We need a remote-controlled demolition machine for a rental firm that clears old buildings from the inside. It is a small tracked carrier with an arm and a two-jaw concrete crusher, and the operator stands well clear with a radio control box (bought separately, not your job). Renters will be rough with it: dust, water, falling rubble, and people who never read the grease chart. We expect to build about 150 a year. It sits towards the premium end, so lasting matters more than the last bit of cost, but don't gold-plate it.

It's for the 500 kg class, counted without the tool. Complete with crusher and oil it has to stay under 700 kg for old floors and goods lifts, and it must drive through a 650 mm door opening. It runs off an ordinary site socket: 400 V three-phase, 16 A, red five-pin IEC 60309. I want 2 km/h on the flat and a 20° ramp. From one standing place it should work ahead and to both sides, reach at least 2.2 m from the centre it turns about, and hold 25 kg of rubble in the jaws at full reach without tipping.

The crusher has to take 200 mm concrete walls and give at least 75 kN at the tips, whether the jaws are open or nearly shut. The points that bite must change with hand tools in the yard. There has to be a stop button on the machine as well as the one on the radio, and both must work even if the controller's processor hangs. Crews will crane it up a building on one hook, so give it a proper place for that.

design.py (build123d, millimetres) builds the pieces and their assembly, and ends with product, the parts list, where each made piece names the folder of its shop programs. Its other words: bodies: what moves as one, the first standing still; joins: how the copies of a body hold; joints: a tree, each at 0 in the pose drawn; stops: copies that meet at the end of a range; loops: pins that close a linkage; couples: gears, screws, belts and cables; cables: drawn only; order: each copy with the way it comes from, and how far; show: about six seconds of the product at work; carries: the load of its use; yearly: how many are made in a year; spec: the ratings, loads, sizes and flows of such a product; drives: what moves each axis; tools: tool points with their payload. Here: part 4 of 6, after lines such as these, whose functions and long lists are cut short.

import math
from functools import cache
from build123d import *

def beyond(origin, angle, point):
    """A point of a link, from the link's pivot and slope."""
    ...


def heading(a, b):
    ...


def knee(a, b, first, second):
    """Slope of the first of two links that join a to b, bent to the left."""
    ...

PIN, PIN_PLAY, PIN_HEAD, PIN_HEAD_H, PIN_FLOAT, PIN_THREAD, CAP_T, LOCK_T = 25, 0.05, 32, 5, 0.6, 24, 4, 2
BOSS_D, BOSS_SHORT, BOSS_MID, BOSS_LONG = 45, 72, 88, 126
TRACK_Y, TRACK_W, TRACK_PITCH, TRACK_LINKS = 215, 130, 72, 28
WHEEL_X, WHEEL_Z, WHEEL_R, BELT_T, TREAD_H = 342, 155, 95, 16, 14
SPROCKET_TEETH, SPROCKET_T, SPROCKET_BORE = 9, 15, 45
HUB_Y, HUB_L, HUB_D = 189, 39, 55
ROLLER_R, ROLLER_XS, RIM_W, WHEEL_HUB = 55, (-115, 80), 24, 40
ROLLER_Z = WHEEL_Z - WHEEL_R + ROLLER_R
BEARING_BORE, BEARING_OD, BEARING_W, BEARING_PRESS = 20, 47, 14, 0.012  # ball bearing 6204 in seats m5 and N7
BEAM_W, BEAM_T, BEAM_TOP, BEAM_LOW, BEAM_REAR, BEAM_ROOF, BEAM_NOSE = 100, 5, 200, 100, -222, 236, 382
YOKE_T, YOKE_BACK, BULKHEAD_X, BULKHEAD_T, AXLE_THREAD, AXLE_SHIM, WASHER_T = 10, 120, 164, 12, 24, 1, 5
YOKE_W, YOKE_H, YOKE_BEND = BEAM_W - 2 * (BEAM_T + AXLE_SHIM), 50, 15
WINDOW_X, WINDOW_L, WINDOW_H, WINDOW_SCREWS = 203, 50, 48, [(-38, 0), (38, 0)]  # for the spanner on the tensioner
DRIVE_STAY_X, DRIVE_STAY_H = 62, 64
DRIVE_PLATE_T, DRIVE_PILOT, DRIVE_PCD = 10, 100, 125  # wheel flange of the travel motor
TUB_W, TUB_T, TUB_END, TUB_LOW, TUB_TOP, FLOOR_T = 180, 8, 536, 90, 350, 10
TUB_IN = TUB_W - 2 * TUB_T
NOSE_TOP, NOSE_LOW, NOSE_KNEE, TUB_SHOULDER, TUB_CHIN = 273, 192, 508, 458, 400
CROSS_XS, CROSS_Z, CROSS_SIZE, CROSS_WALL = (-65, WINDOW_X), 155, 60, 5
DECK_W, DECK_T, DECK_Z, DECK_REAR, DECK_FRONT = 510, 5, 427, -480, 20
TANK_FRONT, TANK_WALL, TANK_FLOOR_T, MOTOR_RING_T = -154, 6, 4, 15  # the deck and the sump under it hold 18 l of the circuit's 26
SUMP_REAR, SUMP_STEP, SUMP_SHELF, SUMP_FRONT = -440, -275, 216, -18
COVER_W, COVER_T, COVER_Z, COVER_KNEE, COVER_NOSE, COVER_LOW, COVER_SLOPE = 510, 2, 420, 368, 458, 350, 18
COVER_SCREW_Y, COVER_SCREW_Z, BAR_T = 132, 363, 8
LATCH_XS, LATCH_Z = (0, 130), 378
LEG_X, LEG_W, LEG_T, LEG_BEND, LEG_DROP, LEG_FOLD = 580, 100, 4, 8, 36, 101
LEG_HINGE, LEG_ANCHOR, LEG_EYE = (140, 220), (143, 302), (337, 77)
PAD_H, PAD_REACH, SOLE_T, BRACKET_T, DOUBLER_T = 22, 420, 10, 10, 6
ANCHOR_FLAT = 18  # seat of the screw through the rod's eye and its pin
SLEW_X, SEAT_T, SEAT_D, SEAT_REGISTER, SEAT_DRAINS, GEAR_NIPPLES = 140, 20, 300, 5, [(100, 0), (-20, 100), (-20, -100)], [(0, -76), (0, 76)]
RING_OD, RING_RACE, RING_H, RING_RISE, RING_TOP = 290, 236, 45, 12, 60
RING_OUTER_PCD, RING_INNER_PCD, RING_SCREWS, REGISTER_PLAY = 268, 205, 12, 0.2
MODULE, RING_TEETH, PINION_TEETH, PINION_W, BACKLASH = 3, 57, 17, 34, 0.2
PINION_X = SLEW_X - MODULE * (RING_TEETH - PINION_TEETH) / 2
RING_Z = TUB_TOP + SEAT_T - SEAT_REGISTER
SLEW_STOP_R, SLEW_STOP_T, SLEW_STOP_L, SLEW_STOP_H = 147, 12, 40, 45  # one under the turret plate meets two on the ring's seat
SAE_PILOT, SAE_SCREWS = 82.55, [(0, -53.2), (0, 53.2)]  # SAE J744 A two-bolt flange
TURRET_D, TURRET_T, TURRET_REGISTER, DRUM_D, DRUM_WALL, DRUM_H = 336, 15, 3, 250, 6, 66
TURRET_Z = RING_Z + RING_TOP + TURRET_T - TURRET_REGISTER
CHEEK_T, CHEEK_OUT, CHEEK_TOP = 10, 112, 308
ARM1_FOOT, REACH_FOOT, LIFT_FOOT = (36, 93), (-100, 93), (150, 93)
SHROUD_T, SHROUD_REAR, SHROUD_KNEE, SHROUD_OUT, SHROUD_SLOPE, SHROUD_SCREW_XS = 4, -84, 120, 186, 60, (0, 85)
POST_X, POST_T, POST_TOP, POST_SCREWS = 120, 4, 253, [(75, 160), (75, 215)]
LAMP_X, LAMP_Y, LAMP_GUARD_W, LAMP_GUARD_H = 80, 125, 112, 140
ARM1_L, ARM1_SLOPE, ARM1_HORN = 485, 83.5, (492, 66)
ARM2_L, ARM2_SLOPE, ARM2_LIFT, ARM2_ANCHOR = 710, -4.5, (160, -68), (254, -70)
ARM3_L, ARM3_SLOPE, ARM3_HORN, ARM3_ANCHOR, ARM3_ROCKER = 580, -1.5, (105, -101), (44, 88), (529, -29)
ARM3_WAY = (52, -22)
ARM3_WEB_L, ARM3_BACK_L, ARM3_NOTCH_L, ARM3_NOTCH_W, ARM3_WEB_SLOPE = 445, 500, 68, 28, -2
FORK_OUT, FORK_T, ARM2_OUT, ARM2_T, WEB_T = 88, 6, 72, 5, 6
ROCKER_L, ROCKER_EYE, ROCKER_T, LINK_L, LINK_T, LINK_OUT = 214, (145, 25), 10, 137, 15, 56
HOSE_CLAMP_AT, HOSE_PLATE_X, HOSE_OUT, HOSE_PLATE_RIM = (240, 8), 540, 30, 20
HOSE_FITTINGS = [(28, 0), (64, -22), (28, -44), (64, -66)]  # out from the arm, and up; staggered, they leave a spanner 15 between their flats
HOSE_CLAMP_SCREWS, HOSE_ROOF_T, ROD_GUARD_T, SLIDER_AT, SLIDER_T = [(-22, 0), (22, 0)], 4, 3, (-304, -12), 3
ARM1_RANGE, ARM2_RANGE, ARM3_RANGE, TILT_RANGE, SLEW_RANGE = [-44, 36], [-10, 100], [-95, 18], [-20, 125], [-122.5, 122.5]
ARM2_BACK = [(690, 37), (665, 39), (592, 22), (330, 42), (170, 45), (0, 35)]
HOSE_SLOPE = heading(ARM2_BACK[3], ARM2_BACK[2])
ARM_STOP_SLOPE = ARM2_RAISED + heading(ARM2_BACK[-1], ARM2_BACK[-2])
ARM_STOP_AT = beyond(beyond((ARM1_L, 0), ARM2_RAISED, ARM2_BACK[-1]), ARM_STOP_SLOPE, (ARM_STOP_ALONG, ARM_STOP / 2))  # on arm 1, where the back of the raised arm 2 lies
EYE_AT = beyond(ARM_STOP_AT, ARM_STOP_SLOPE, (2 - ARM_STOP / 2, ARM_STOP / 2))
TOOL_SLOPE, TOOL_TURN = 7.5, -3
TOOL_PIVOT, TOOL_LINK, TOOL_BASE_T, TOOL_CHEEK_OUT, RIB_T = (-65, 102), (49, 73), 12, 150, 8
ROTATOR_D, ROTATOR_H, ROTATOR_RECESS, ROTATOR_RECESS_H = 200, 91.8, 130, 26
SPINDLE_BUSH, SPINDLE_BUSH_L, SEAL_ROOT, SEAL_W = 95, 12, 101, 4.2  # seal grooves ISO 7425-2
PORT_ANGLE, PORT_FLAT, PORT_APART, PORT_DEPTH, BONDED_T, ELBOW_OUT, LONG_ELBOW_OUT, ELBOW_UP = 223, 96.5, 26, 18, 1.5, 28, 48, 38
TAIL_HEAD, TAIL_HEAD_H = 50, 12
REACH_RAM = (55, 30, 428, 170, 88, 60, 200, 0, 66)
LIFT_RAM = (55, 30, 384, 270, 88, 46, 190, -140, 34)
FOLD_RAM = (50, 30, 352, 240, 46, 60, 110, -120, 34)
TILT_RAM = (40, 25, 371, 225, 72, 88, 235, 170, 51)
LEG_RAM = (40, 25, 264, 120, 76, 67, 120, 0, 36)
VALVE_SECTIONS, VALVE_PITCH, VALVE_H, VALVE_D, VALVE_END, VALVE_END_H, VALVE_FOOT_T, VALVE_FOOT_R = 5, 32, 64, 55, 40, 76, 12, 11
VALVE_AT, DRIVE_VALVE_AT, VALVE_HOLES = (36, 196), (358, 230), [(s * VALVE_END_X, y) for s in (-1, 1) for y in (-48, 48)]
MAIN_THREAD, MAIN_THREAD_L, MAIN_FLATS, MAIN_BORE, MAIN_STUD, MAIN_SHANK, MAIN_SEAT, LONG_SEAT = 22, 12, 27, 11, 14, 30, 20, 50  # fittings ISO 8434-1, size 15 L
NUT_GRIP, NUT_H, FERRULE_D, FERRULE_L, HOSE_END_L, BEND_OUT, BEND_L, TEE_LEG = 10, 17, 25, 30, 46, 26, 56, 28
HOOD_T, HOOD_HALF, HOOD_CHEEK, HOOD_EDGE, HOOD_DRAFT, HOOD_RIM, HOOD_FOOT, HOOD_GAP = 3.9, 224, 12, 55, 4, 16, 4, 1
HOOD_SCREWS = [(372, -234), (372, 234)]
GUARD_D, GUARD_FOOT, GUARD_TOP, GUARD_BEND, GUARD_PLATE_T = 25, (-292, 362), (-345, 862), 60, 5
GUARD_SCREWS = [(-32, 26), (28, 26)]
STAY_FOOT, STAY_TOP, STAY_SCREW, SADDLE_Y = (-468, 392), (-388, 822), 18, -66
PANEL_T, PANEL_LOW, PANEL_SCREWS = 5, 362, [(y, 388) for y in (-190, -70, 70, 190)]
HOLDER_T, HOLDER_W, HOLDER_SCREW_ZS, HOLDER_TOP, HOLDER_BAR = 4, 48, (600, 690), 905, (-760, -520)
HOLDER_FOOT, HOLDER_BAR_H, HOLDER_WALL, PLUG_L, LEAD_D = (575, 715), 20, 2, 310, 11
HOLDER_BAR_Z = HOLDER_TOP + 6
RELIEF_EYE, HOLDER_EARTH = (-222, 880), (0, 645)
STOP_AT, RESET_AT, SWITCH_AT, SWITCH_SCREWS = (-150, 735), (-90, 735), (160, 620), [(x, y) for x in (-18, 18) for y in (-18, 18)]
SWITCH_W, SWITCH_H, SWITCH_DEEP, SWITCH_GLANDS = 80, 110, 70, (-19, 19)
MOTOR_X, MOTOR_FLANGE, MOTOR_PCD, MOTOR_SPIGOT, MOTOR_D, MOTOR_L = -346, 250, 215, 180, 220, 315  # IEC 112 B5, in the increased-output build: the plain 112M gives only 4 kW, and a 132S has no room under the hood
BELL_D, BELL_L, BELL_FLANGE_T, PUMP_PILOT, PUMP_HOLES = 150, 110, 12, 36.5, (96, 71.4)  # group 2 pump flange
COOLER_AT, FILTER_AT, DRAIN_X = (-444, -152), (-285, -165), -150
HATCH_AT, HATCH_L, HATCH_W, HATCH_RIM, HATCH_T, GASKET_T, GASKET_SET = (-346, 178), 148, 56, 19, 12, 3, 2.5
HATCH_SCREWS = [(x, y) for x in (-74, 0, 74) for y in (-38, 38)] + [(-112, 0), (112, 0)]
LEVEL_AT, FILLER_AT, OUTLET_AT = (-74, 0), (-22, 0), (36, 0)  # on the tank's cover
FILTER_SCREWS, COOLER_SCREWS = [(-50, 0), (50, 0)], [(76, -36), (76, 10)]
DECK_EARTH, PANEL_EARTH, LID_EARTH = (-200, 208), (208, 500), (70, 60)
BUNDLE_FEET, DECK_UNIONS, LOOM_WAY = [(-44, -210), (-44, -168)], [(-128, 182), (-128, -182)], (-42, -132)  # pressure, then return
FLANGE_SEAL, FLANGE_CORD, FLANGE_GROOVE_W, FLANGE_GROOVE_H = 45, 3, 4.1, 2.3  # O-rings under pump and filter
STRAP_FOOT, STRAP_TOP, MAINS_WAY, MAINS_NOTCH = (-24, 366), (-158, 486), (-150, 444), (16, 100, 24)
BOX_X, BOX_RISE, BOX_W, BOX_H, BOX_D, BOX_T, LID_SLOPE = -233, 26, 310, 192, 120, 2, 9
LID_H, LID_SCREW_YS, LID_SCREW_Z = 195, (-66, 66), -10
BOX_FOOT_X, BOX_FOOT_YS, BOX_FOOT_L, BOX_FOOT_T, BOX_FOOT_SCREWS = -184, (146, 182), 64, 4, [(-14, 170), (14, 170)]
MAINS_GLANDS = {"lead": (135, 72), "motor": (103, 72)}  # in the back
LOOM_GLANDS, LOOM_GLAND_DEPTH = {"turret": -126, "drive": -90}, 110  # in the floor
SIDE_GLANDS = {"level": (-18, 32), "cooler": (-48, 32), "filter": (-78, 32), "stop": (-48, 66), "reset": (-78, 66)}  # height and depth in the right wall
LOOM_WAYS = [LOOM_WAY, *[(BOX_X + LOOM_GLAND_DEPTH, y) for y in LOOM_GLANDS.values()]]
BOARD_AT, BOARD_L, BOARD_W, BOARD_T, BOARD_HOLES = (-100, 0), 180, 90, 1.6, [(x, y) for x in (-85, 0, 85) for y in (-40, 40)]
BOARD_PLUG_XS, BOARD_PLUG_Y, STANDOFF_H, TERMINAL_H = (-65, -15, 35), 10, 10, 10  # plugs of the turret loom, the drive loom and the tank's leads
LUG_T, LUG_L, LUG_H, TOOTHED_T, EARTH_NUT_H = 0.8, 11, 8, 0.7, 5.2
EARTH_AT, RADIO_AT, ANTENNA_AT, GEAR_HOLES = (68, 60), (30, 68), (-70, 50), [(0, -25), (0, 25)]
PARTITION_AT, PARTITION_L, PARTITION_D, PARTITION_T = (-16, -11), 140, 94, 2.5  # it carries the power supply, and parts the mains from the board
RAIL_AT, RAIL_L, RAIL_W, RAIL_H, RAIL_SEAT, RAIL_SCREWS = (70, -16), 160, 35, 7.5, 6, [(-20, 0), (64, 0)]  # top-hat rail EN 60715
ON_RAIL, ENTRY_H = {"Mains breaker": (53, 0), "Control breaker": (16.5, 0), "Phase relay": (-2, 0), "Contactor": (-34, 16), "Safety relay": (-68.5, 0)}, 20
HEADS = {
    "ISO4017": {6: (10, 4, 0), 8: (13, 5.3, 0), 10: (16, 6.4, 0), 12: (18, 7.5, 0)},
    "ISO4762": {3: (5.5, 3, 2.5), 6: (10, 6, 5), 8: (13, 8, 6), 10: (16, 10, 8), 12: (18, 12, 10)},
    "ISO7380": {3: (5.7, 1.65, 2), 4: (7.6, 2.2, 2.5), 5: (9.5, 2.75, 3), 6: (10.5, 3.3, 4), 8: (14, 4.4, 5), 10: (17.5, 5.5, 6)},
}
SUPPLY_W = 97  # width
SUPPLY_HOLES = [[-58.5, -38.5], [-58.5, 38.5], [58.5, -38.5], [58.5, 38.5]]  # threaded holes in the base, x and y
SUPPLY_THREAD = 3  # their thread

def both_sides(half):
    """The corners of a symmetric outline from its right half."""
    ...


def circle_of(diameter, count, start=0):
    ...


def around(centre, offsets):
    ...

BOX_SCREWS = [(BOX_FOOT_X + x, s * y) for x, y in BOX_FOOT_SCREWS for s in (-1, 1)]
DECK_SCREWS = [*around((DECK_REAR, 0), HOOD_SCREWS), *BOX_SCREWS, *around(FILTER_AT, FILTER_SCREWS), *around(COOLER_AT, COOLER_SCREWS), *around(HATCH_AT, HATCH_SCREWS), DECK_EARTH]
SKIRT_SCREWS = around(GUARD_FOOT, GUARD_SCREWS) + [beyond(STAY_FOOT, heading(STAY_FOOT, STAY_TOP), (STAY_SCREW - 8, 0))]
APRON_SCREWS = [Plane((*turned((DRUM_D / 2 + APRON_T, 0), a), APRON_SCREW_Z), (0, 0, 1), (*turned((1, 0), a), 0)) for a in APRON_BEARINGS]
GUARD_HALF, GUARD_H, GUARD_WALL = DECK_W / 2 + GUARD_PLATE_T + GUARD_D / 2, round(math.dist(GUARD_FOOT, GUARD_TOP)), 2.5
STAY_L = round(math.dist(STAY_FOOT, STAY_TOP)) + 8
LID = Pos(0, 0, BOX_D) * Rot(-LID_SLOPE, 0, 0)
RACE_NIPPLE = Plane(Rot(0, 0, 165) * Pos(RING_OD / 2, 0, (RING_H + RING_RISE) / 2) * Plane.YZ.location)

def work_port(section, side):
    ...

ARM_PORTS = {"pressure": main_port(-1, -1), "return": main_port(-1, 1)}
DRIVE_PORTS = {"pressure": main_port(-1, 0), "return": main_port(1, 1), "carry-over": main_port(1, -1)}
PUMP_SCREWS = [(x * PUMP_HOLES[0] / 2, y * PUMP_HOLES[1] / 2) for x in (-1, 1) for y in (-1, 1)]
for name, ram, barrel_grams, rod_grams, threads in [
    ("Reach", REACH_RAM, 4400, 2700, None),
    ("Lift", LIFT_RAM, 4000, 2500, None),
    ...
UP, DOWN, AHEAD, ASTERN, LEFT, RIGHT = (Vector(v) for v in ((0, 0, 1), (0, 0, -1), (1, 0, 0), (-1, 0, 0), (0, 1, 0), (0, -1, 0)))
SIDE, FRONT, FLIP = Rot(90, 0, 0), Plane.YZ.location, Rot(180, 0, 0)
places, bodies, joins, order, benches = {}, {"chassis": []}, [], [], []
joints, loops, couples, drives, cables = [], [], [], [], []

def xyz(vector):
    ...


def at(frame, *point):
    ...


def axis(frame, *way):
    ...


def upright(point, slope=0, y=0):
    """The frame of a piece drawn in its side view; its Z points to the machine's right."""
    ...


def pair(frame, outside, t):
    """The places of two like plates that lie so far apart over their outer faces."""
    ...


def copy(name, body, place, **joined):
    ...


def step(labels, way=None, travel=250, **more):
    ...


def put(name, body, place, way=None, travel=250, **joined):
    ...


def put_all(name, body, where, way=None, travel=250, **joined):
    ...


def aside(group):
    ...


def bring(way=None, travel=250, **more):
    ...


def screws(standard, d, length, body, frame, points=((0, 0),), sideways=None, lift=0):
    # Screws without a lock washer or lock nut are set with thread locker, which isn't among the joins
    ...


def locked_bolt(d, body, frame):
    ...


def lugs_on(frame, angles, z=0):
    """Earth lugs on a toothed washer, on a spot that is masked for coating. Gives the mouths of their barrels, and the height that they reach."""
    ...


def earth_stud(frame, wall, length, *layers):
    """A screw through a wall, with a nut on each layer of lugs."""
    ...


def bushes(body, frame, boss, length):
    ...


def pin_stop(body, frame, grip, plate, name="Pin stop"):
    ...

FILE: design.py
def pin(name, body, frame, grip, cap="Pin cap"):
    head = frame * Pos(0, 0, -grip / 2) * FLIP
    put(name, body, head, axis(head), grip + 5)
    if name == "Tail pin":
        put("Grease nipple", body, head * Pos(0, 0, TAIL_HEAD_H), axis(head), 8)
    put(cap, body, frame * Pos(0, 0, grip / 2 + PIN_FLOAT), axis(frame), 10)
    locked_bolt(10, body, frame * Pos(0, 0, grip / 2 + PIN_FLOAT + CAP_T))


def through_wall(name, body, frame, wall, points=((0, 0),), nut="Lock nut M20", travel=70):
    put_all(name, body, [frame * Pos(*p) for p in points], axis(frame), travel)
    put_all(nut, body, [frame * Pos(*p, -wall) * FLIP for p in points], -axis(frame), travel - 10)


def fitting(name, body, port):
    put("Bonded seal", body, port, axis(port), 20)
    put(name, body, port * Pos(0, 0, BONDED_T), axis(port), 20)
    return port * Pos(0, 0, BONDED_T)

def hose_end(body, seat, bearing=None, way_out=()):
    """The fitting of a main hose on a nipple's end, straight or bent to a bearing. Gives its mouth."""
    path = [xyz(axis(seat) * MAIN_THREAD_L), *way_out]
    if bearing is None:
        step([copy("Hose end", body, seat)], path=path)
        return seat * Pos(0, 0, HOSE_END_L)
    step([copy("Hose bend", body, seat * Rot(0, 0, bearing))], path=path)
    return seat * Rot(0, 0, bearing) * Pos(BEND_L, 0, BEND_OUT) * FRONT


def valve_bank(name, body, frame, short, long=None):
    """Lays a bank on the bench and turns each section's two elbows to their bearings, the long one over the short. Gives their mouths."""
    aside(name.lower())
    put(name, body, frame)
    mouths = {}
    for row, (elbow, out, side, bearings) in enumerate((("Port elbow", ELBOW_OUT, 1, short), ("Long elbow", LONG_ELBOW_OUT, -1, long or short))):
        for section, bearing in enumerate(bearings):
            port = frame * Pos(*work_port(section, side if bearing > 0 else -side), VALVE_D) * Rot(0, 0, bearing)
            mouths[section, row] = fitting(elbow, body, port) * Pos(ELBOW_UP, 0, out) * FRONT
    return mouths


def main_adaptor(body, bank, port, long=False):
    put("Long adaptor" if long else "Main adaptor", body, bank * Pos(*port, VALVE_D), axis(bank), 20)
    return bank * Pos(*port, VALVE_D + (LONG_SEAT if long else MAIN_SEAT))


def hinge(name, on, moves, frame, limits=None, **more):
    joints.append({"name": name, "type": "hinge", "on": on, "moves": moves, "at": at(frame), "axis": xyz(axis(frame)), **({"range": limits} if limits else {}), **more})


def cylinder(kind, name, plane, foot, eye, closed, stroke, on, pushes):
    """A cylinder between two pins: its barrel swings on one body, and its rod closes the loop on the other."""
    barrel, piston = (plane * Pos(*end) * Rot(0, 0, heading(foot, eye)) for end in (foot, eye))
    out = math.dist(foot, eye) - closed
    hinge(f"{name} swing", on, f"{name} barrel", barrel)
    joints.append({"name": f"{name} stroke", "type": "slide", "on": f"{name} barrel", "moves": f"{name} rod", "at": at(piston), "axis": xyz(axis(barrel, 1, 0, 0)), "range": [-out, stroke - out]})
    loops.append({"between": [f"{name} rod", pushes], "at": at(piston), "axis": xyz(axis(plane))})
    return [copy(f"{kind} cylinder barrel", f"{name} barrel", barrel), copy(f"{kind} cylinder rod", f"{name} rod", piston)], barrel, piston


def bushed_cylinder(kind, name, plane, foot, eye, ram, on, pushes):
    """Lays a cylinder on the bench and presses the bushes into its eyes; a leg's rod holds its pin fast, and has none."""
    aside(name)
    unit, barrel, piston = cylinder(kind, name, plane, foot, eye, *ram[2:4], on, pushes)
    step(unit)
    bushes(f"{name} barrel", barrel, unit[0], ram[4])
    if ram is not LEG_RAM:
        bushes(f"{name} rod", piston, unit[1], ram[5])
    return unit, barrel, piston


def drive(joint, by, rated, peak, speed, **more):
    # A cylinder's torque changes along its stroke: rated holds about mid stroke, peak when it pushes at the best lever
    # All drives share the pump's 22 l/min, so they don't reach their speeds all at once
    drives.append({"joint": joint, "by": by, "rated": rated, "peak": peak, "speed": speed, **more})


# The chassis is one weldment: a narrow tub, the oil tank on its rear half, a leg bracket at each end and a track beam on each side.
floor = put("Tub floor", "chassis", SIDE)
tub = [put("Tub side", "chassis", place, way, weld=[floor]) for place, way in zip(pair(SIDE, TUB_W, TUB_T), (LEFT, RIGHT))]
tubes = put_all("Cross tube", "chassis", [upright((x, CROSS_Z)) for x in CROSS_XS], RIGHT, 350, weld=tub)
sump = [put(name, "chassis", place, UP, 300, weld=[*tub, floor]) for name, place in (("Sump back", SIDE), ("Sump front", Pos(SUMP_FRONT - TANK_WALL, 0, TUB_LOW + FLOOR_T) * FRONT))]
tank = put("Tank floor", "chassis", Pos(0, 0, TUB_TOP), UP, weld=[*tub, *sump])  # every seam of sump and tank is continuous, and is leak-tested before coating
put("Cover bar", "chassis", Pos(COVER_NOSE - COVER_T - BAR_T, 0, TUB_TOP) * FRONT, UP, weld=tub)
leg_bosses, anchor_seats = [], []
for which, end in (("front", Rot(0, 0, 0)), ("rear", Rot(0, 0, 180))):
    bracket, outward = end * Pos(LEG_X, 0, 0) * FRONT, axis(end, 1, 0, 0)
    inner, outer = pair(bracket, BOSS_MID, BRACKET_T)
    nose = put("Nose plate", "chassis", end * SIDE, outward, weld=tub)
    # Each pair of brackets is welded on its own, and its four seats are bored while it lies flat on the mill; only then is it welded to the tub.
    aside(f"{which} leg brackets")
    inner = put("Leg bracket", "chassis", inner)
    seats = [bracket * Pos(*p) for p in both_sides([LEG_HINGE])]
    bosses = put_all("Leg boss", "chassis", seats, outward, weld=[inner])
    saddle = put("Bracket saddle", "chassis", end * Pos(LEG_X, 0, NOSE_TOP - DECK_T), outward, weld=[inner])
    outer = put("Leg bracket", "chassis", outer, outward, weld=[*bosses, saddle])
    bring(outward)
    joins += [[inner, other, "weld"] for other in (*tub, nose)]
    anchor_seats += zip(pair(bracket, BOSS_MID, BRACKET_T), (inner, outer))
    leg_bosses += zip(seats, bosses)
TRACKS = {"left": 1, "right": -1}
for s, tub_side in zip(TRACKS.values(), tub):
    beam = put("Track beam", "chassis", upright((0, 0), y=s * TRACK_Y), LEFT * s, weld=tubes)
    put("Bulkhead", "chassis", Pos(BULKHEAD_X, s * TRACK_Y, WHEEL_Z) * FRONT, DOWN, weld=[beam])
    drive_plate = put("Drive plate", "chassis", upright((-WHEEL_X, WHEEL_Z), y=s * (TRACK_Y - BEAM_W / 2 - DRIVE_PLATE_T / 2) + DRIVE_PLATE_T / 2), DOWN, weld=[beam])
    between = s * (TRACK_Y - BEAM_W / 2 - DRIVE_PLATE_T + TUB_W / 2) / 2
    put_all("Drive stay", "chassis", [Pos(x - WHEEL_X - TUB_T / 2, between, WHEEL_Z - DRIVE_STAY_H / 2) * FRONT for x in (-DRIVE_STAY_X, DRIVE_STAY_X)], DOWN, weld=[drive_plate, tub_side])
ring_seat = put("Ring seat", "chassis", Pos(SLEW_X, 0, TUB_TOP), UP, weld=tub)
slew_stop = lambda angle, along, z: Pos(SLEW_X, 0, z) * Rot(0, 0, angle) * Pos(SLEW_STOP_R, along) * FRONT
slew_posts = put_all("Slew stop", "chassis", [slew_stop(end, math.copysign(SLEW_STOP_L, end), TUB_TOP + SEAT_T) for end in SLEW_RANGE], UP, weld=[ring_seat])
walls = [put(name, "chassis", Pos(x, 0, 0) * FRONT, UP, weld=[tank]) for name, x in (("Tank back", DECK_REAR), ("Tank front", TANK_FRONT - TANK_WALL))]
# Screws in the tank's walls go into blind nuts, welded tight all round
put_all("Blind nut M8", "chassis", [Pos(DECK_REAR + TANK_WALL, *p) * FRONT for p in PANEL_SCREWS], UP, weld=[walls[0]])
aside("deck")
deck = put("Deck", "chassis", Pos(0, 0, DECK_Z - DECK_T))
UNDER_RING = Pos(MOTOR_X, 0, DECK_Z - DECK_T - MOTOR_RING_T)
motor_ring = put("Motor ring", "chassis", UNDER_RING, DOWN, weld=[deck])
put_all("Blind nut M12", "chassis", [UNDER_RING * Pos(*p) * FLIP for p in circle_of(MOTOR_PCD, 4, 45)], DOWN, weld=[motor_ring])
put_all("Blind nut M6", "chassis", [Pos(*p, DECK_Z - DECK_T) * FLIP for p in DECK_SCREWS], DOWN, weld=[deck])
for s in (-1, 1):
    put_all("Blind nut M8", "chassis", [Pos(x, s * (DECK_W / 2 - DECK_T), z) * Rot(90 * s, 0, 0) for x, z in SKIRT_SCREWS], DOWN, weld=[deck])
bring(UP)
joins += [[deck, other, "weld"] for other in (tank, *walls)]
put_all("Cover rest", "chassis", pair(upright((DECK_FRONT, COVER_Z - COVER_T)), DECK_W - 2 * DECK_T, DECK_T), AHEAD, weld=[deck])
for seat, boss in leg_bosses:
    bushes("chassis", seat, boss, BOSS_MID)
for seat, plate in anchor_seats:
    put_all("Anchor bush", "chassis", [seat * Pos(*p) for p in both_sides([LEG_ANCHOR])], axis(seat), 20, press=[plate])
DECK = Pos(0, 0, DECK_Z)
# The main lines cross the deck in unions. Under it the returns of both valve banks meet in a tee
through_wall("Main union", "chassis", DECK, DECK_T, BUNDLE_FEET + DECK_UNIONS, "Lock nut M22", 40)
over_deck, under_deck = lambda p: DECK * Pos(*p, MAIN_SEAT), lambda p: DECK * Pos(*p, -MAIN_SHANK) * FLIP
BUNDLE_ENDS = [hose_end("chassis", over_deck(p)) for p in BUNDLE_FEET]
TO_DRIVE_VALVE, FROM_CARRY_OVER = (hose_end("chassis", under_deck(p), 0) for p in (DECK_UNIONS[0], BUNDLE_FEET[0]))
RETURN_ELBOW, RETURN_TEE = (under_deck(p) * Rot(0, 0, -heading(DECK_UNIONS[1], BUNDLE_FEET[1])) for p in (DECK_UNIONS[1], BUNDLE_FEET[1]))
step([copy("Swivel elbow", "chassis", RETURN_ELBOW), copy("Swivel tee", "chassis", RETURN_TEE)], DOWN, MAIN_THREAD_L)
FROM_DRIVE_VALVE = hose_end("chassis", RETURN_TEE * Pos(TEE_LEG, 0, BEND_OUT) * FRONT, way_out=[[50, -12, 0], [0, 0, 200]])
put_all("Loom grommet", "chassis", [DECK * Pos(*way) for way in LOOM_WAYS], UP, 20, snap=[deck])
for name, z in (("Drain seal", 0), ("Drain plug", BONDED_T)):
    put(name, "chassis", Pos(DRAIN_X, 0, TUB_LOW - z) * FLIP, DOWN, 20)

# The drive valves (slew, tracks, rear and front legs) go into the tub on end, and are swung level there
DRIVE_VALVE = upright(DRIVE_VALVE_AT, y=TUB_IN / 2)
DRIVE_ELBOWS = valve_bank("Drive valve bank", "chassis", DRIVE_VALVE, [115] * VALVE_SECTIONS, (105, 100, 95, 90, 80))
seats = {line: main_adaptor("chassis", DRIVE_VALVE, port, line != "pressure") for line, port in DRIVE_PORTS.items()}
bring(turn={"at": at(DRIVE_VALVE), "axis": xyz(RIGHT), "angle": 90}, path=[[8, 0, 0], [0, 0, 300]])
screws("ISO4762", 8, 20, "chassis", DRIVE_VALVE * Pos(0, 0, -TUB_T) * FLIP, VALVE_HOLES)
DRIVE_MAINS = {}
for line, bearing, across, along in (("pressure", 135, -37, 110), ("return", 135, -8, -70), ("carry-over", 140, -8, -70)):
    DRIVE_MAINS[line] = hose_end("chassis", seats[line], bearing, [[0, across, 0], [along, 0, 0], [0, 0, 300]])


def track_wheel(kind, name, frame):
    """A wheel on two ball bearings round a fixed axle."""
    wheel_copy = put(kind, name, frame)
    axle_copy = put(f"{kind} axle", "chassis", frame, axis(frame), 100)
    for end in (frame, frame * FLIP):
        seat = end * Pos(0, 0, WHEEL_HUB / 2 - BEARING_W)
        step([copy("Bearing inner ring", "chassis", seat, press=[axle_copy]), copy("Bearing outer ring", name, seat, press=[wheel_copy])], axis(end), 60)
        put(f"{kind} spacer", "chassis", end * Pos(0, 0, WHEEL_HUB / 2), axis(end), 60)
    hinge(name, "chassis", name, frame)
    return wheel_copy


def axle_screws(frame, length):
    """Axles and yoke go into the beam with room to spare; shims fill it."""
    for end in (frame, frame * FLIP):
        put("Axle shim", "chassis", end * Pos(0, 0, YOKE_W / 2), DOWN, 100)
        screws("ISO7380", 10, length, "chassis", end * Pos(0, 0, BEAM_W / 2))


TRAVEL_MOTORS = {}
for hand, s in TRACKS.items():
    name, wheels = f"{hand} track", {}
    face = lambda y: Plane((-WHEEL_X, s * y, WHEEL_Z), (-s, 0, 0), (0, s, 0)).location
    TRAVEL_MOTORS[s] = face(TRACK_Y - BEAM_W / 2)
    motor = step([copy("Travel motor", "chassis", TRAVEL_MOTORS[s]), copy("Travel motor shaft", name, face(HUB_Y))], LEFT * s)
    screws("ISO4762", 10, 25, "chassis", TRAVEL_MOTORS[s] * Pos(0, 0, 12), circle_of(DRIVE_PCD, 4, 45))
    aside(f"{hand} sprocket")
    hub = put("Sprocket hub", name, face(HUB_Y))
    sprocket = put("Sprocket", name, upright((-WHEEL_X, WHEEL_Z), 180, s * TRACK_Y + SPROCKET_T / 2), LEFT * s, weld=[hub])
    bring(LEFT * s)
    put("Shaft washer", name, face(HUB_Y + HUB_L), LEFT * s)
    locked_bolt(8, name, face(HUB_Y + HUB_L + WASHER_T))
    hinge(name, "chassis", name, upright((-WHEEL_X, WHEEL_Z), y=s * TRACK_Y))
    drive(name, motor, 230, 290, 360, brake=True)
    # The tensioner's head pushes the yoke; it and its lock nut are turned through the beam's window when the track is on.
    put("Nut M12", "chassis", Pos(BULKHEAD_X + BULKHEAD_T, s * TRACK_Y, WHEEL_Z) * FRONT, DOWN)
    screws("ISO4017", 12, 60, "chassis", Pos(WHEEL_X - YOKE_BACK - HEADS["ISO4017"][12][1], s * TRACK_Y, WHEEL_Z) * FRONT)
    for which, x in zip(("rear", "front"), ROLLER_XS):
        roller, frame = f"{hand} {which} roller", upright((x, ROLLER_Z), y=s * TRACK_Y)
        aside(roller)
        wheels[roller] = track_wheel("Roller", roller, frame)
        bring(DOWN)
        axle_screws(frame, 20)
    idler, frame = f"{hand} idler", upright((WHEEL_X, WHEEL_Z), 90, s * TRACK_Y)
    aside(idler)
    wheels[idler] = track_wheel("Idler", idler, frame)
    put("Idler yoke", "chassis", frame, ASTERN)
    bring(DOWN)
    axle_screws(frame, 30)
    belt = step([copy("Rubber track", "chassis", upright((0, WHEEL_Z), y=s * TRACK_Y))], in_place="wound")[0]
    couples += [{"follows": joint, "drive": name, "between": [wheel_copy, sprocket], "belt": belt} for joint, wheel_copy in wheels.items()]
    window = Plane((WINDOW_X, s * (TRACK_Y + BEAM_W / 2), WHEEL_Z), (1, 0, 0), (0, s, 0)).location
    put("Beam cover", "chassis", window, LEFT * s)
    screws("ISO7380", 5, 6, "chassis", window * Pos(0, 0, COVER_T), WINDOW_SCREWS)

# Legs: each cylinder lies inside its leg and pushes on the bracket above the hinge.
LEGS, LEG_BARRELS = {f"{end} {hand} leg": (e, s) for end, e in (("front", 1), ("rear", -1)) for hand, s in TRACKS.items()}, {}
for name, (e, s) in LEGS.items():
    plane = Plane((e * LEG_X, 0, 0), (0, s, 0), (s, 0, 0)).location
    leg, inward = plane * Pos(*LEG_HINGE) * Rot(0, 0, -LEG_DROP), FLIP if e == s else Pos()
    aside(name)
    shell = put("Leg", name, leg)
    hinge_pin, foot_pin = leg * inward, leg * Pos(*LEG_EYE) * inward
    doublers = [put("Leg doubler", name, side * Pos(0, 0, LEG_W / 2), axis(side), weld=[shell]) for side in (hinge_pin, hinge_pin * FLIP)]
    put_all("Pin doubler", name, pair(foot_pin, LEG_W - 2 * LEG_T, DOUBLER_T), axis(leg, 0, -1, 0), weld=[shell])
    put("Leg sole", name, leg, axis(leg, 0, -1, 0), weld=[shell])
    pin_stop(name, hinge_pin, LEG_W + 2 * DOUBLER_T, doublers[1])
    pin_stop(name, foot_pin, LEG_W, shell)
    put("Foot pad", name, Pos(e * LEG_X, s * (LEG_HINGE[0] + PAD_REACH), PAD_H), DOWN, 20)
    ram, LEG_BARRELS[name], eye = bushed_cylinder("Leg", f"{name} cylinder", plane, beyond(LEG_HINGE, -LEG_DROP, LEG_EYE), LEG_ANCHOR, LEG_RAM, name, "chassis")
    bring(axis(eye, 1, 0, 0), 450)
    pin("Foot pin", name, foot_pin, LEG_W)
    bring(LEFT * s, 300)
    pin("Main pin", name, hinge_pin, LEG_W + 2 * DOUBLER_T)
    put("Anchor pin", f"{name} cylinder rod", eye, AHEAD * e, 100)
    screws("ISO4762", 8, 45, f"{name} cylinder rod", eye * FRONT * Pos(0, 0, ANCHOR_FLAT))
    joints.insert(0, {"name": name, "type": "hinge", "on": "chassis", "moves": name, "at": at(leg), "axis": xyz(axis(leg)), "range": [0, LEG_FOLD]})
    drive(name, ram, 1500, 1800, 30, brake=True)  # the two legs of an end share one valve and move together; each is listed as an axis

# Slewing ring, and the motor that turns it from below
RING, SLEW_DRIVE, PINION_Z = Pos(SLEW_X, 0, RING_Z), Pos(PINION_X, 0, TUB_TOP), RING_Z + RING_RISE + 1
slew_motor = step([copy("Slew motor", "chassis", SLEW_DRIVE), copy("Slew motor shaft", "slew pinion", Pos(PINION_X, 0, PINION_Z))], DOWN, 400)
screws("ISO4762", 12, 35, "chassis", SLEW_DRIVE * Pos(0, 0, -16) * FLIP, SAE_SCREWS)
pinion = put("Slew pinion", "slew pinion", Pos(PINION_X, 0, PINION_Z), UP)
put("Shaft washer", "slew pinion", Pos(PINION_X, 0, PINION_Z + PINION_W), UP)
locked_bolt(8, "slew pinion", Pos(PINION_X, 0, PINION_Z + PINION_W + WASHER_T))
aside("slewing ring")
ring = step([copy("Slewing ring outer", "chassis", RING), copy("Slewing ring inner", "turret", RING)])
put("Grease nipple", "chassis", RING * RACE_NIPPLE.location, RACE_NIPPLE.z_dir, 8)
bring(UP)
screws("ISO4762", 10, 50, "chassis", RING * Pos(0, 0, RING_H - 10), circle_of(RING_OUTER_PCD, RING_SCREWS))
hinge("slew", "chassis", "turret", RING * Pos(0, 0, RING_H / 2), SLEW_RANGE)
hinge("slew pinion", "chassis", "slew pinion", SLEW_DRIVE)
couples.append({"follows": "slew pinion", "drive": "slew", "ratio": RING_TEETH / PINION_TEETH, "between": [pinion, ring[1]]})
drive("slew", slew_motor, 850, 950, 38, brake=True)  # wide open, its compensated spool passes 3.5 l/min: 39 degrees a second at most, whatever the load or the coil's current

# Power pack: the motor stands on the tank, and the pump hangs in the oil
MOTOR = Pos(MOTOR_X, 0, DECK_Z + BELL_FLANGE_T)
PUMP_FACE = MOTOR * Pos(0, 0, -BELL_L)
aside("pump")
put("Bell housing", "chassis", MOTOR)
put("Flange seal", "chassis", PUMP_FACE * Pos(0, 0, FLANGE_GROOVE_H / 2), DOWN, 20)
step([copy("Gear pump", "chassis", PUMP_FACE), copy("Gear pump shaft", "pump drive", PUMP_FACE)], DOWN)
screws("ISO4762", 8, 30, "chassis", PUMP_FACE * Pos(0, 0, -16) * FLIP, PUMP_SCREWS)
put("Jaw coupling", "pump drive", PUMP_FACE, UP)
bring(UP)
HATCH = DECK * Pos(*HATCH_AT, GASKET_SET + HATCH_T)
TANK_OUTLET = HATCH * Pos(*OUTLET_AT, BONDED_T)
put("Tank gasket", "chassis", DECK * Pos(*HATCH_AT), UP)
aside("tank cover")
put("Tank cover", "chassis", HATCH * Pos(0, 0, -HATCH_T))
put("Outlet seal", "chassis", HATCH * Pos(*OUTLET_AT), UP, 20)
put("Main union", "chassis", TANK_OUTLET, UP, 55)
FROM_PUMP = hose_end("chassis", TANK_OUTLET * Pos(0, 0, -MAIN_SHANK) * FLIP, 0)
bring(UP)
screws("ISO4762", 6, 30, "chassis", HATCH, HATCH_SCREWS)
put("Level switch", "chassis", HATCH * Pos(*LEVEL_AT), UP, 90)
put("Filler breather", "chassis", HATCH * Pos(*FILLER_AT), UP, 20)
step([copy("Electric motor", "chassis", MOTOR), copy("Electric motor shaft", "pump drive", MOTOR)], UP)
for point in circle_of(MOTOR_PCD, 4, 45):
    screws("ISO4762", 12, 60, "chassis", MOTOR * Pos(0, 0, 12), [point], sideways=(*point, 0))
hinge("pump drive", "chassis", "pump drive", MOTOR)
COOLER, FILTER = DECK * Pos(*COOLER_AT), DECK * Pos(*FILTER_AT)
put("Oil cooler", "chassis", COOLER, UP, 400)
screws("ISO4762", 6, 16, "chassis", COOLER * Pos(0, 0, 4), COOLER_SCREWS)
put("Flange seal", "chassis", FILTER * Pos(0, 0, FLANGE_GROOVE_H / 2), UP, 400)
put("Return filter", "chassis", FILTER, UP, 400)
screws("ISO4762", 6, 20, "chassis", FILTER * Pos(0, 0, 8), FILTER_SCREWS)
DECK_LUGS, stack = lugs_on(DECK * Pos(*DECK_EARTH), (-60, 180))
screws("ISO4762", 6, 16, "chassis", DECK * Pos(*DECK_EARTH, stack))

# Electrical box
BOX = Pos(BOX_X, 0, DECK_Z + BOX_RISE + BOX_H / 2) * FRONT
INSIDE = BOX * Pos(0, 0, BOX_T)
box_wall = lambda s, height, depth, frame=BOX: frame * Pos(s * BOX_W / 2, height, depth) * Rot(0, s * 90, 0)
within = lambda wall: wall * Pos(0, 0, -BOX_T) * Rot(0, 180, 0)
GLANDS = {name: BOX * Pos(*spot) * FLIP for name, spot in MAINS_GLANDS.items()}
GLANDS |= {name: BOX * Pos(y, -BOX_H / 2, LOOM_GLAND_DEPTH) * SIDE for name, y in LOOM_GLANDS.items()}
GLANDS |= {name: box_wall(-1, *spot) for name, spot in SIDE_GLANDS.items()}
GEAR = {name: INSIDE * Pos(*RAIL_AT) * Pos(*spot, RAIL_H - RAIL_SEAT) for name, spot in ON_RAIL.items()} | {"Radio receiver": within(box_wall(-1, *RADIO_AT))}
aside("electrical box")
box = put("Electrical box", "chassis", BOX)
put_all("Box foot", "chassis", [DECK * Pos(BOX_FOOT_X, 0) * Rot(0, 0, turn) * FRONT for turn in (0, 180)], DOWN, weld=[box])
SUPPLY = INSIDE * Plane((*PARTITION_AT, SUPPLY_W / 2), (0, 1, 0), (-1, 0, 0)).location
put("Box partition", "chassis", SUPPLY * Pos(0, 0, -PARTITION_T), AHEAD, weld=[box])
put_all("Blind nut M4", "chassis", [BOX * Pos(*p) * FLIP for p in around(RAIL_AT, RAIL_SCREWS)], ASTERN, weld=[box])
LID_SCREWS = [box_wall(s, y, LID_SCREW_Z, BOX * LID) for s in (-1, 1) for y in LID_SCREW_YS]
put_all("Blind nut M4", "chassis", map(within, LID_SCREWS), AHEAD, weld=[box])
BOARD = INSIDE * Pos(*BOARD_AT, STANDOFF_H) * Rot(0, 0, 90)
put_all("Standoff", "chassis", [BOARD * Pos(*p, -STANDOFF_H) for p in BOARD_HOLES], AHEAD, 30)
screws("ISO7380", 3, 6, "chassis", BOARD * Pos(0, 0, -STANDOFF_H - BOX_T) * FLIP, BOARD_HOLES)
step([copy("Valve board", "chassis", BOARD)], path=[[30, 0, 0], [0, 8, 0], [200, 0, 0]])
screws("ISO7380", 3, 6, "chassis", BOARD * Pos(0, 0, BOARD_T), BOARD_HOLES)
put("Radio receiver", "chassis", GEAR["Radio receiver"], LEFT, 60)
screws("ISO7380", 4, 10, "chassis", box_wall(-1, *RADIO_AT), GEAR_HOLES)
put_all("Cable gland", "chassis", [GLANDS[name] for name in MAINS_GLANDS], ASTERN, 22)
step([copy("Lock nut M20", "chassis", within(GLANDS[name])) for name in MAINS_GLANDS], path=[[12, 0, 0], [0, -20, 0], [200, 0, 0]])
for name in LOOM_GLANDS:
    through_wall("Small gland", "chassis", GLANDS[name], BOX_T, nut="Lock nut M16", travel=22)
(BOX_LUG,), stack = lugs_on(box_wall(1, *EARTH_AT), [0])
STUD_LUGS = earth_stud(within(box_wall(1, *EARTH_AT)), BOX_T + stack, 20, [180], [-120, 0, 120])
ANTENNA = BOX * Pos(ANTENNA_AT[0], BOX_H / 2, ANTENNA_AT[1]) * Rot(-90, 0, 0)
through_wall("Antenna", "chassis", ANTENNA, BOX_T, travel=22)
step([copy(name, "chassis", SUPPLY) for name in ("Power supply", "Supply terminal cover")], AHEAD)
screws("ISO7380", SUPPLY_THREAD, 4, "chassis", SUPPLY * Pos(0, 0, -PARTITION_T) * FLIP, SUPPLY_HOLES)
rail = put("Mounting rail", "chassis", INSIDE * Pos(*RAIL_AT), AHEAD)
screws("ISO7380", 4, 8, "chassis", INSIDE * Pos(*RAIL_AT, 1), RAIL_SCREWS)
for name in ON_RAIL:
    put(name, "chassis", GEAR[name], AHEAD, clamp=[rail])  # each is hooked on and held by its own spring clip
bring(UP, 400)
screws("ISO4762", 6, 16, "chassis", DECK * Pos(0, 0, BOX_FOOT_T), BOX_SCREWS)
for name in SIDE_GLANDS:
    through_wall("Small gland", "chassis", GLANDS[name], BOX_T, nut="Lock nut M16", travel=22)
aside("box lid")
lid = put("Box lid", "chassis", BOX * LID * SIDE)
put("Lid gasket", "chassis", BOX * LID * Pos(0, 0, -1), -axis(BOX * LID), glue=[lid])
(LID_LUG,) = earth_stud(BOX * LID * Pos(*LID_EARTH, 2) * FLIP, BOX_T, 12, [180])
bring(axis(BOX * LID), 35)
for wall in LID_SCREWS:
    screws("ISO7380", 4, 10, "chassis", wall * Pos(0, 0, BOX_T))
FROM_TANK, TO_DECK, TO_COOLER = (hose_end("chassis", seat) for seat in (TANK_OUTLET * Pos(0, 0, MAIN_SEAT), *map(over_deck, DECK_UNIONS)))

# Rear panel with main switch, stop button and cable holder; hood; guard; deck cover
PANEL = Pos(DECK_REAR - PANEL_T, 0, 0) * FRONT
behind_panel = lambda point, gap=0: PANEL * Pos(*point, -gap) * FLIP
aside("rear panel")
put("Rear panel", "chassis", PANEL)
for kind, spot in (("Stop", STOP_AT), ("Reset", RESET_AT)):
    through_wall(f"{kind} button", "chassis", behind_panel(spot), PANEL_T, nut=f"{kind} button ring")
    put(f"{kind} contacts", "chassis", behind_panel(spot), AHEAD, 60)
put("Main switch", "chassis", PANEL * Pos(*SWITCH_AT, PANEL_T), AHEAD, 60)
SWITCH_IN, SWITCH_OUT = (Pos(DECK_REAR + SWITCH_DEEP / 2, SWITCH_AT[0] + y, SWITCH_AT[1] + SWITCH_H / 2) for y in SWITCH_GLANDS)
put_all("Cable gland", "chassis", [SWITCH_IN, SWITCH_OUT], UP, 22)
put("Main switch knob", "chassis", behind_panel(SWITCH_AT), ASTERN, 60)
screws("ISO7380", 4, 20, "chassis", behind_panel(SWITCH_AT, 5), SWITCH_SCREWS)
(PANEL_LUG,) = earth_stud(PANEL * Pos(*PANEL_EARTH, PANEL_T), PANEL_T, 12, [-90])
aside("cable holder")
foot = put("Holder foot", "chassis", PANEL * Pos(0, 0, -HOLDER_T))
holder = put_all("Holder side", "chassis", pair(upright((DECK_REAR - PANEL_T - HOLDER_T, 0)), HOLDER_W, HOLDER_T), ASTERN, weld=[foot])

holder_bar = put("Holder bar", "chassis", Pos(HOLDER_BAR[0], 0, HOLDER_BAR_Z), UP, weld=holder)
put("Lead saddle", "chassis", upright((0, HOLDER_BAR_Z + HOLDER_BAR_H / 2)), UP, weld=[holder_bar])
for x, turn in zip(HOLDER_BAR, (180, 0)):
    end = Pos(x, 0, HOLDER_BAR_Z) * Rot(0, 0, turn) * FRONT
    put("Bar plug", "chassis", end, axis(end), 12, press=[holder_bar])
bring(ASTERN)
for z in HOLDER_SCREW_ZS:
    screws("ISO4762", 8, 20, "chassis", behind_panel((0, z), HOLDER_T))
    put("Nut M8", "chassis", PANEL * Pos(0, z, PANEL_T), AHEAD, 20)
# A screw of its own bonds the holder to the earthed panel, with a toothed washer on a masked spot of each
for face in (behind_panel(HOLDER_EARTH, HOLDER_T), PANEL * Pos(*HOLDER_EARTH, PANEL_T)):
    put("Toothed lock washer", "chassis", face, axis(face), 20)
screws("ISO7380", 6, 20, "chassis", behind_panel(HOLDER_EARTH, HOLDER_T + TOOTHED_T))
put("Nut M6", "chassis", PANEL * Pos(*HOLDER_EARTH, PANEL_T + TOOTHED_T), AHEAD, 20)
bring(ASTERN)
screws("ISO4017", 8, 20, "chassis", behind_panel((0, 0)), [(y, -z) for y, z in PANEL_SCREWS])
# For service the guard tips back about the screws of its stays, and the hood lifts off.
hood = put("Hood", "chassis", DECK * Pos(DECK_REAR, 0), UP, 400)
put_all("Hood sleeve", "chassis", [DECK * Pos(*p) for p in around((DECK_REAR, 0), HOOD_SCREWS)], UP, 10)
screws("ISO7380", 6, 16, "chassis", DECK * Pos(DECK_REAR, 0, HOOD_T), HOOD_SCREWS)
HOOP = upright(GUARD_FOOT, heading(GUARD_FOOT, GUARD_TOP) - 90) * Rot(0, 90, 0)
STAYS = {s: upright(STAY_FOOT, heading(STAY_FOOT, STAY_TOP) - 90, s * (DECK_W + GUARD_D) / 2) * Pos(0, -8) * Rot(-90, 0, 0) for s in (-1, 1)}
HOOP_TOP = beyond(GUARD_FOOT, heading(GUARD_FOOT, GUARD_TOP), (GUARD_H, 0))
aside("guard")
hoop, tube_ends = put("Guard hoop", "chassis", HOOP), []
for s in (-1, 1):
    put("Guard foot", "chassis", upright(GUARD_FOOT, y=s * (DECK_W + GUARD_PLATE_T) / 2 + GUARD_PLATE_T / 2), RIGHT * s, 60, weld=[hoop])
    gusset = put("Guard gusset", "chassis", upright(STAY_TOP, y=s * (GUARD_HALF - GUARD_PLATE_T / 2) + GUARD_PLATE_T / 2), ASTERN, weld=[hoop])
    stay = put("Guard stay", "chassis", STAYS[s], ASTERN, weld=[gusset])
    put("Stay end", "chassis", STAYS[s], -axis(STAYS[s]), 60, weld=[stay])
    tube_ends += [(STAYS[s] * Pos(0, 0, STAY_L), stay), (HOOP * Pos(s * GUARD_HALF, 0) * SIDE, hoop)]
HOSE_SADDLE = upright((HOOP_TOP[0] + GUARD_D / 2, HOOP_TOP[1]), y=SADDLE_Y)
hose_saddle = put("Hose saddle", "chassis", HOSE_SADDLE, AHEAD, weld=[hoop])
for end, tube in tube_ends:
    put("Tube plug", "chassis", end, axis(end), 12, press=[tube])
bring(UP, 600)
put("Deck cover", "chassis", Pos(0, 0, COVER_Z - COVER_T), UP)
screws("ISO4017", 8, 12, "chassis", Pos(COVER_NOSE, 0, COVER_SCREW_Z) * FRONT, both_sides([(COVER_SCREW_Y, 0)]))
for s in (-1, 1):
    flank = lambda point, gap: Plane((point[0], s * (DECK_W / 2 + gap), point[1]), (1, 0, 0), (0, s, 0)).location
    screws("ISO4762", 8, 20, "chassis", flank(GUARD_FOOT, GUARD_PLATE_T), [(x, -s * z) for x, z in GUARD_SCREWS])
    screws("ISO7380", 8, 40, "chassis", flank(SKIRT_SCREWS[-1], GUARD_D))
    put("Rubber latch", "chassis", flank((LATCH_XS[0], LATCH_Z), 0), LEFT * s)
    screws("ISO7380", 5, 16, "chassis", flank((0, LATCH_Z), 7), [(x, 0) for x in LATCH_XS])
    step([copy("Nut M5", "chassis", flank((LATCH_XS[1], LATCH_Z), -COVER_T) * FLIP)], path=[[0, -s * 12, 0], [0, 0, -60], [0, s * 120, 0]])
    put("Hood strap", "chassis", flank(STRAP_TOP, 0) * Rot(0, 0, -s * heading(STRAP_TOP, STRAP_FOOT)), LEFT * s, snap=[hood])
    screws("ISO7380", 5, 12, "chassis", flank(STRAP_FOOT, 7))

# Turret
TURRET, CHEEKS = Pos(SLEW_X, 0, TURRET_Z), upright((SLEW_X, TURRET_Z))
aside("turret")
plate = put("Turret plate", "turret", TURRET * Pos(0, 0, -TURRET_T))
slew_lug = put("Slew stop", "turret", slew_stop(0, 0, TURRET_Z - TURRET_T - SLEW_STOP_H), DOWN, weld=[plate])
drum = put("Turret drum", "turret", TURRET, UP, weld=[plate])
far, near = [put("Turret cheek", "turret", place, UP, weld=[plate, drum]) for place in pair(CHEEKS, CHEEK_OUT, CHEEK_T)]
for point in (REACH_FOOT, ARM1_FOOT, LIFT_FOOT):
    pin_stop("turret", CHEEKS * Pos(*point), CHEEK_OUT, far, "Cheek stop")
put("Valve bracket", "turret", CHEEKS * Pos(*VALVE_AT, CHEEK_OUT / 2), RIGHT, weld=[near])
bring(UP, 400)
TURRET_SCREWS = circle_of(RING_INNER_PCD, RING_SCREWS, 225)
screws("ISO4762", 10, 30, "turret", TURRET, TURRET_SCREWS[:4], RIGHT * TURRET_D, DRUM_H)  # under the valves' bracket
screws("ISO4762", 10, 30, "turret", TURRET, TURRET_SCREWS[4:])
put_all("Grease nipple", "turret", [TURRET * Pos(*p) for p in GEAR_NIPPLES], UP, 8)
# The arm valves: reach, lift, fold, tilt and jaws
ARM_VALVE = CHEEKS * Pos(*VALVE_AT, CHEEK_OUT / 2 + CHEEK_T)
ARM_ELBOWS = valve_bank("Arm valve bank", "turret", ARM_VALVE, (-105, -75, 75, 90, 105))
seats = {line: main_adaptor("turret", ARM_VALVE, port) for line, port in ARM_PORTS.items()}
bring(RIGHT)
screws("ISO4762", 8, 20, "turret", ARM_VALVE * Pos(0, 0, VALVE_FOOT_T), VALVE_HOLES)
ARM_MAINS = [hose_end("turret", seat, bearing) for seat, bearing in zip(seats.values(), (215, 210))]
LAMP_FOOT = TURRET * Pos(LAMP_X, LAMP_Y, POST_TOP)
aside("lamp")
post = put("Lamp post", "turret", TURRET * Pos(POST_X - POST_T, 0, 0) * FRONT)
grilles = put_all("Lamp grille", "turret", pair(LAMP_FOOT * SIDE, LAMP_GUARD_W, POST_T), UP, weld=[post])
put("Lamp roof", "turret", LAMP_FOOT * Pos(0, 0, LAMP_GUARD_H - POST_T), UP, weld=grilles)
step([copy("Work lamp", "turret", LAMP_FOOT), copy("Lamp lens", "turret", LAMP_FOOT)], path=[[0, 0, 14], [150, 0, 0]])
put("Nut M8", "turret", LAMP_FOOT * Pos(0, 0, -POST_T) * FLIP, DOWN, 20)
bring(path=[[0, 0, 70], [0, 200, 0]])
screws("ISO4762", 8, 12, "turret", CHEEKS * Pos(0, 0, -CHEEK_OUT / 2 - POST_T) * FLIP, [(x, -z) for x, z in POST_SCREWS])

# The pivots of the arm in the side view
FOOT, REACH_BASE, LIFT_BASE = around((SLEW_X, TURRET_Z), [ARM1_FOOT, REACH_FOOT, LIFT_FOOT])
SHOULDER = beyond(FOOT, ARM1_SLOPE, (ARM1_L, 0))
ELBOW = beyond(SHOULDER, ARM2_SLOPE, (ARM2_L, 0))
WRIST, ROCKER_PIVOT = (beyond(ELBOW, ARM3_SLOPE, p) for p in ((ARM3_L, 0), ARM3_ROCKER))
TOOL_AT = beyond(WRIST, TOOL_SLOPE + 180, TOOL_PIVOT)
LINK_FOOT = beyond(TOOL_AT, TOOL_SLOPE, TOOL_LINK)
ROCKER_SLOPE = knee(ROCKER_PIVOT, LINK_FOOT, ROCKER_L, LINK_L)
ARM1, ARM2, ARM3, ROCKER, BRACKET = upright(FOOT, ARM1_SLOPE), upright(SHOULDER, ARM2_SLOPE), upright(ELBOW, ARM3_SLOPE), upright(ROCKER_PIVOT, ROCKER_SLOPE), upright(TOOL_AT, TOOL_SLOPE)
LINK = upright(LINK_FOOT, heading(LINK_FOOT, beyond(ROCKER_PIVOT, ROCKER_SLOPE, (ROCKER_L, 0))))
BOSSES = {"Short boss": BOSS_SHORT, "Boss": BOSS_MID, "Long boss": BOSS_LONG}


def box_arm(body, frame, side, outside, t, webs, eyes, forks=(), doubled=()):
    """Two side plates, MAG welded to webs and to bosses; the welds of flush bosses lie in their chamfers and are dressed flat.

    Each fork has a stop for its pin, and those of the stronger cylinders a doubler inside each plate
    """
    far, near = pair(frame, outside, t)
    far = put(side, body, far)
    for point in (*forks, *doubled):
        pin_stop(body, frame * Pos(*point), outside, far)
    bosses = [put(name, body, frame * Pos(*point), RIGHT, weld=[far]) for name, point in eyes]
    between = [put(name, body, frame * place, RIGHT, weld=[far]) for name, place in webs]
    near = put(side, body, near, RIGHT, weld=bosses + between)
    for point in doubled:
        for place, way, plate in zip(pair(frame * Pos(*point), outside - 2 * t, DOUBLER_T), (RIGHT, LEFT), (far, near)):
            put("Pin doubler", body, place, way, 20, weld=[plate])
    return [*between, near], [(body, frame * Pos(*point), boss, BOSSES[name]) for boss, (name, point) in zip(bosses, eyes)]


aside("arm 1")
# The front web leans in, so that the lift cylinder clears it in every pose.
ARM1_WEBS = [("First arm front", Pos()), ("First arm web", Pos(6, 29.5) * Rot(0, 0, 0.7)), ("Arm stop", Pos(*ARM_STOP_AT) * Rot(0, 0, ARM_STOP_SLOPE))]
ARM1_WEBS.append(("Lifting eye", Pos(*EYE_AT) * Rot(0, 0, ARM_STOP_SLOPE) * Plane.ZX.location))
(front_web, rear_web, arm_stop, lifting_eye, _), seats = box_arm("arm 1", ARM1, "First arm side", FORK_OUT, FORK_T, ARM1_WEBS, [("Boss", (0, 0))], [(ARM1_L, 0)], [ARM1_HORN])
joins.append([rear_web, front_web, "weld"])
joins.append([lifting_eye, arm_stop, "weld"])
for seat in seats:
    bushes(*seat)
bring(UP, 350)
pin("Main pin", "turret", CHEEKS * Pos(*ARM1_FOOT), CHEEK_OUT)
aside("arm 2")
# Back and belly are welded to the elbow's boss, which so closes the box against the twist of a side load on the tool
(*arm2_webs, arm2_side), seats = box_arm("arm 2", ARM2, "Second arm side", ARM2_OUT, ARM2_T, [("Second arm back", Pos()), ("Second arm belly", Pos())], [("Short boss", (0, 0)), ("Short boss", (ARM2_L, 0))], doubled=[ARM2_LIFT, ARM2_ANCHOR])
_, _, elbow_boss, _ = seats[-1]
joins += [[web, elbow_boss, "weld"] for web in arm2_webs]
FITTINGS = ARM2 * Pos(HOSE_PLATE_X, 0) * Rot(0, 0, HOSE_SLOPE)
HOSE_PLATE = FITTINGS * Pos(0, 0, ARM2_OUT / 2) * Rot(0, -90, 0)
hose_plate = put("Hose plate", "arm 2", HOSE_PLATE, RIGHT, weld=[arm2_side])
put("Hose roof", "arm 2", ARM2 * Pos(*ARM2_BACK[3]) * Rot(0, 0, HOSE_SLOPE) * Pos(0, HOSE_ROOF_T) * SIDE, UP, weld=[arm2_side, hose_plate])
for seat in seats:
    bushes(*seat)
for name, spot in zip(("Bulkhead union", "Bulkhead union", "Quick coupling", "Quick coupling"), HOSE_FITTINGS):
    through_wall(name, "arm 2", HOSE_PLATE * Pos(*spot) * FLIP, FORK_T, travel=80)
put("Hose clamp", "arm 2", ARM2 * Pos(*HOSE_CLAMP_AT, ARM2_OUT / 2), RIGHT)
screws("ISO7380", 5, 10, "arm 2", ARM2 * Pos(*HOSE_CLAMP_AT, ARM2_OUT / 2 + 5), HOSE_CLAMP_SCREWS)
bring(UP)
pin("Fork pin", "arm 1", ARM1 * Pos(ARM1_L, 0), FORK_OUT)
# The range of arm 2 holds with arm 1 as drawn. It shifts with arm 1: 13 to 100 when that is forward, -44 to 61 when it is back
hinge("arm 1", "turret", "arm 1", ARM1, ARM1_RANGE, after={"arm 2": 30})
hinge("arm 2", "arm 1", "arm 2", ARM2, ARM2_RANGE, after={"arm 1": 0})

# The rear cylinder swings arm 1; the front one stands on the turret too and lifts arm 2, which so keeps roughly its slope.
ram, REACH_BARREL, _ = bushed_cylinder("Reach", "reach cylinder", SIDE, REACH_BASE, beyond(FOOT, ARM1_SLOPE, ARM1_HORN), REACH_RAM, "turret", "arm 1")
bring(path=[[-70, 0, 0], [0, 0, 300]])
pin("Main pin", "turret", CHEEKS * Pos(*REACH_FOOT), CHEEK_OUT)
pin("Fork pin", "arm 1", ARM1 * Pos(*ARM1_HORN), FORK_OUT)
drive("arm 1", ram, 3700, 5800, 20, brake=True)
ram, LIFT_BARREL, _ = bushed_cylinder("Lift", "lift cylinder", SIDE, LIFT_BASE, beyond(SHOULDER, ARM2_SLOPE, ARM2_LIFT), LIFT_RAM, "turret", "arm 2")
bring(path=[[200, 0, -30], [0, -200, 0]])
pin("Main pin", "turret", CHEEKS * Pos(*LIFT_FOOT), CHEEK_OUT)
pin("Belly pin", "arm 2", ARM2 * Pos(*ARM2_LIFT), ARM2_OUT)
drive("arm 2", ram, 4500, 7400, 25, brake=True, **{"with": "arm 1"})  # the cylinder spans both joints
put("Valve shroud", "turret", TURRET * Pos(0, 0, CHEEK_TOP), RIGHT)
screws("ISO7380", 6, 12, "turret", TURRET * Pos(0, (CHEEK_T - CHEEK_OUT) / 2, CHEEK_TOP + SHROUD_T), [(x, 0) for x in SHROUD_SCREW_XS])
put("Turret apron", "turret", TURRET, RIGHT, 150)
for seat in APRON_SCREWS:
    screws("ISO7380", 6, 12, "turret", TURRET * seat.location)

aside("arm 3")
# Both webs run on past the neck and end between the horns, where the sides are deep
ARM3_WEBS = [("Third arm back", Pos(50, 20) * Rot(0, 0, ARM3_WEB_SLOPE)), ("Third arm web", Pos(70, -46) * Rot(0, 0, ARM3_WEB_SLOPE))]
(*_, near), seats = box_arm("arm 3", ARM3, "Third arm side", FORK_OUT, FORK_T, ARM3_WEBS, [("Boss", ARM3_ROCKER), ("Long boss", (ARM3_L, 0))], [(0, 0), ARM3_ANCHOR], [ARM3_HORN])
for seat in seats:
    bushes(*seat)
put("Arm grommet", "arm 3", ARM3 * Pos(*ARM3_WAY, FORK_OUT / 2), RIGHT, 20, snap=[near])
bring(AHEAD)
pin("Fork pin", "arm 3", ARM3, FORK_OUT)
hinge("arm 3", "arm 2", "arm 3", ARM3, ARM3_RANGE, after={"arm 2": 45, "tool tilt": 90})
ram, FOLD_BARREL, _ = bushed_cylinder("Fold", "fold cylinder", SIDE, beyond(SHOULDER, ARM2_SLOPE, ARM2_ANCHOR), beyond(ELBOW, ARM3_SLOPE, ARM3_HORN), FOLD_RAM, "arm 2", "arm 3")
bring(DOWN, 150)
pin("Belly pin", "arm 2", ARM2 * Pos(*ARM2_ANCHOR), ARM2_OUT)
pin("Fork pin", "arm 3", ARM3 * Pos(*ARM3_HORN), FORK_OUT)
drive("arm 3", ram, 2000, 3200, 35, brake=True)

# Tool tilt: cylinder, two rockers, link and bracket
far, near = pair(ROCKER, CHEEK_OUT, ROCKER_T)
aside("left rocker")
far = put("Rocker", "rockers", far)
for point in ((0, 0), ROCKER_EYE, (ROCKER_L, 0)):
    pin_stop("rockers", ROCKER * Pos(*point), CHEEK_OUT, far)
bring(LEFT)
put("Rocker", "rockers", near, RIGHT)
pin("Main pin", "rockers", ROCKER, CHEEK_OUT)
hinge("rockers", "arm 3", "rockers", ROCKER)
ram, TILT_BARREL, eye = bushed_cylinder("Tilt", "tilt cylinder", SIDE, beyond(ELBOW, ARM3_SLOPE, ARM3_ANCHOR), beyond(ROCKER_PIVOT, ROCKER_SLOPE, ROCKER_EYE), TILT_RAM, "arm 3", "rockers")
aside("rod guard")
put("Rod guard", "tilt cylinder rod", eye)
for wall in (eye * Pos(*SLIDER_AT), eye * Pos(*SLIDER_AT) * Rot(0, 180, 0)):
    put("Guard slider", "tilt cylinder rod", wall * Pos(0, 0, 32 - ROD_GUARD_T - SLIDER_T), -axis(wall), 20)
    screws("ISO7380", 5, 6, "tilt cylinder rod", wall * Pos(0, 0, 32))
bring(axis(eye, 0, 1, 0))
screws("ISO7380", 6, 12, "tilt cylinder rod", eye * Plane.ZX.offset(32).location, [(z, -31) for z in (-12, 12)])
bring(UP)
pin("Fork pin", "arm 3", ARM3 * Pos(*ARM3_ANCHOR), FORK_OUT)

pin("Main pin", "rockers", ROCKER * Pos(*ROCKER_EYE), CHEEK_OUT)
aside("link")
_, seats = box_arm("link", LINK, "Link plate", LINK_OUT, LINK_T, [], [("Long boss", (0, 0)), ("Boss", (LINK_L, 0))])
for seat in seats:
    bushes(*seat)
bring(AHEAD)
pin("Main pin", "rockers", ROCKER * Pos(ROCKER_L, 0), CHEEK_OUT)
hinge("link", "rockers", "link", LINK * Pos(LINK_L, 0))
TOOL = BRACKET * Rot(-90, 0, 0)
HEAD = TOOL * Rot(0, 0, TOOL_TURN)
JAWS = HEAD * FRONT
hinge("tool tilt", "arm 3", "tool bracket", upright(WRIST), TILT_RANGE)
loops.append({"between": ["link", "tool bracket"], "at": at(LINK), "axis": xyz(RIGHT)})
drive("tool tilt", ram, 1200, 1800, 50, brake=True)

# The crusher is built aside, under its bracket.
aside("crusher")
housing = put("Rotator housing", "tool bracket", TOOL)
put("Spindle bush", "tool bracket", TOOL * Pos(0, 0, -ROTATOR_RECESS_H - SPINDLE_BUSH_L), axis(TOOL), press=[housing])
put("Spindle bush", "tool bracket", TOOL * Pos(0, 0, -ROTATOR_H), -axis(TOOL), press=[housing])
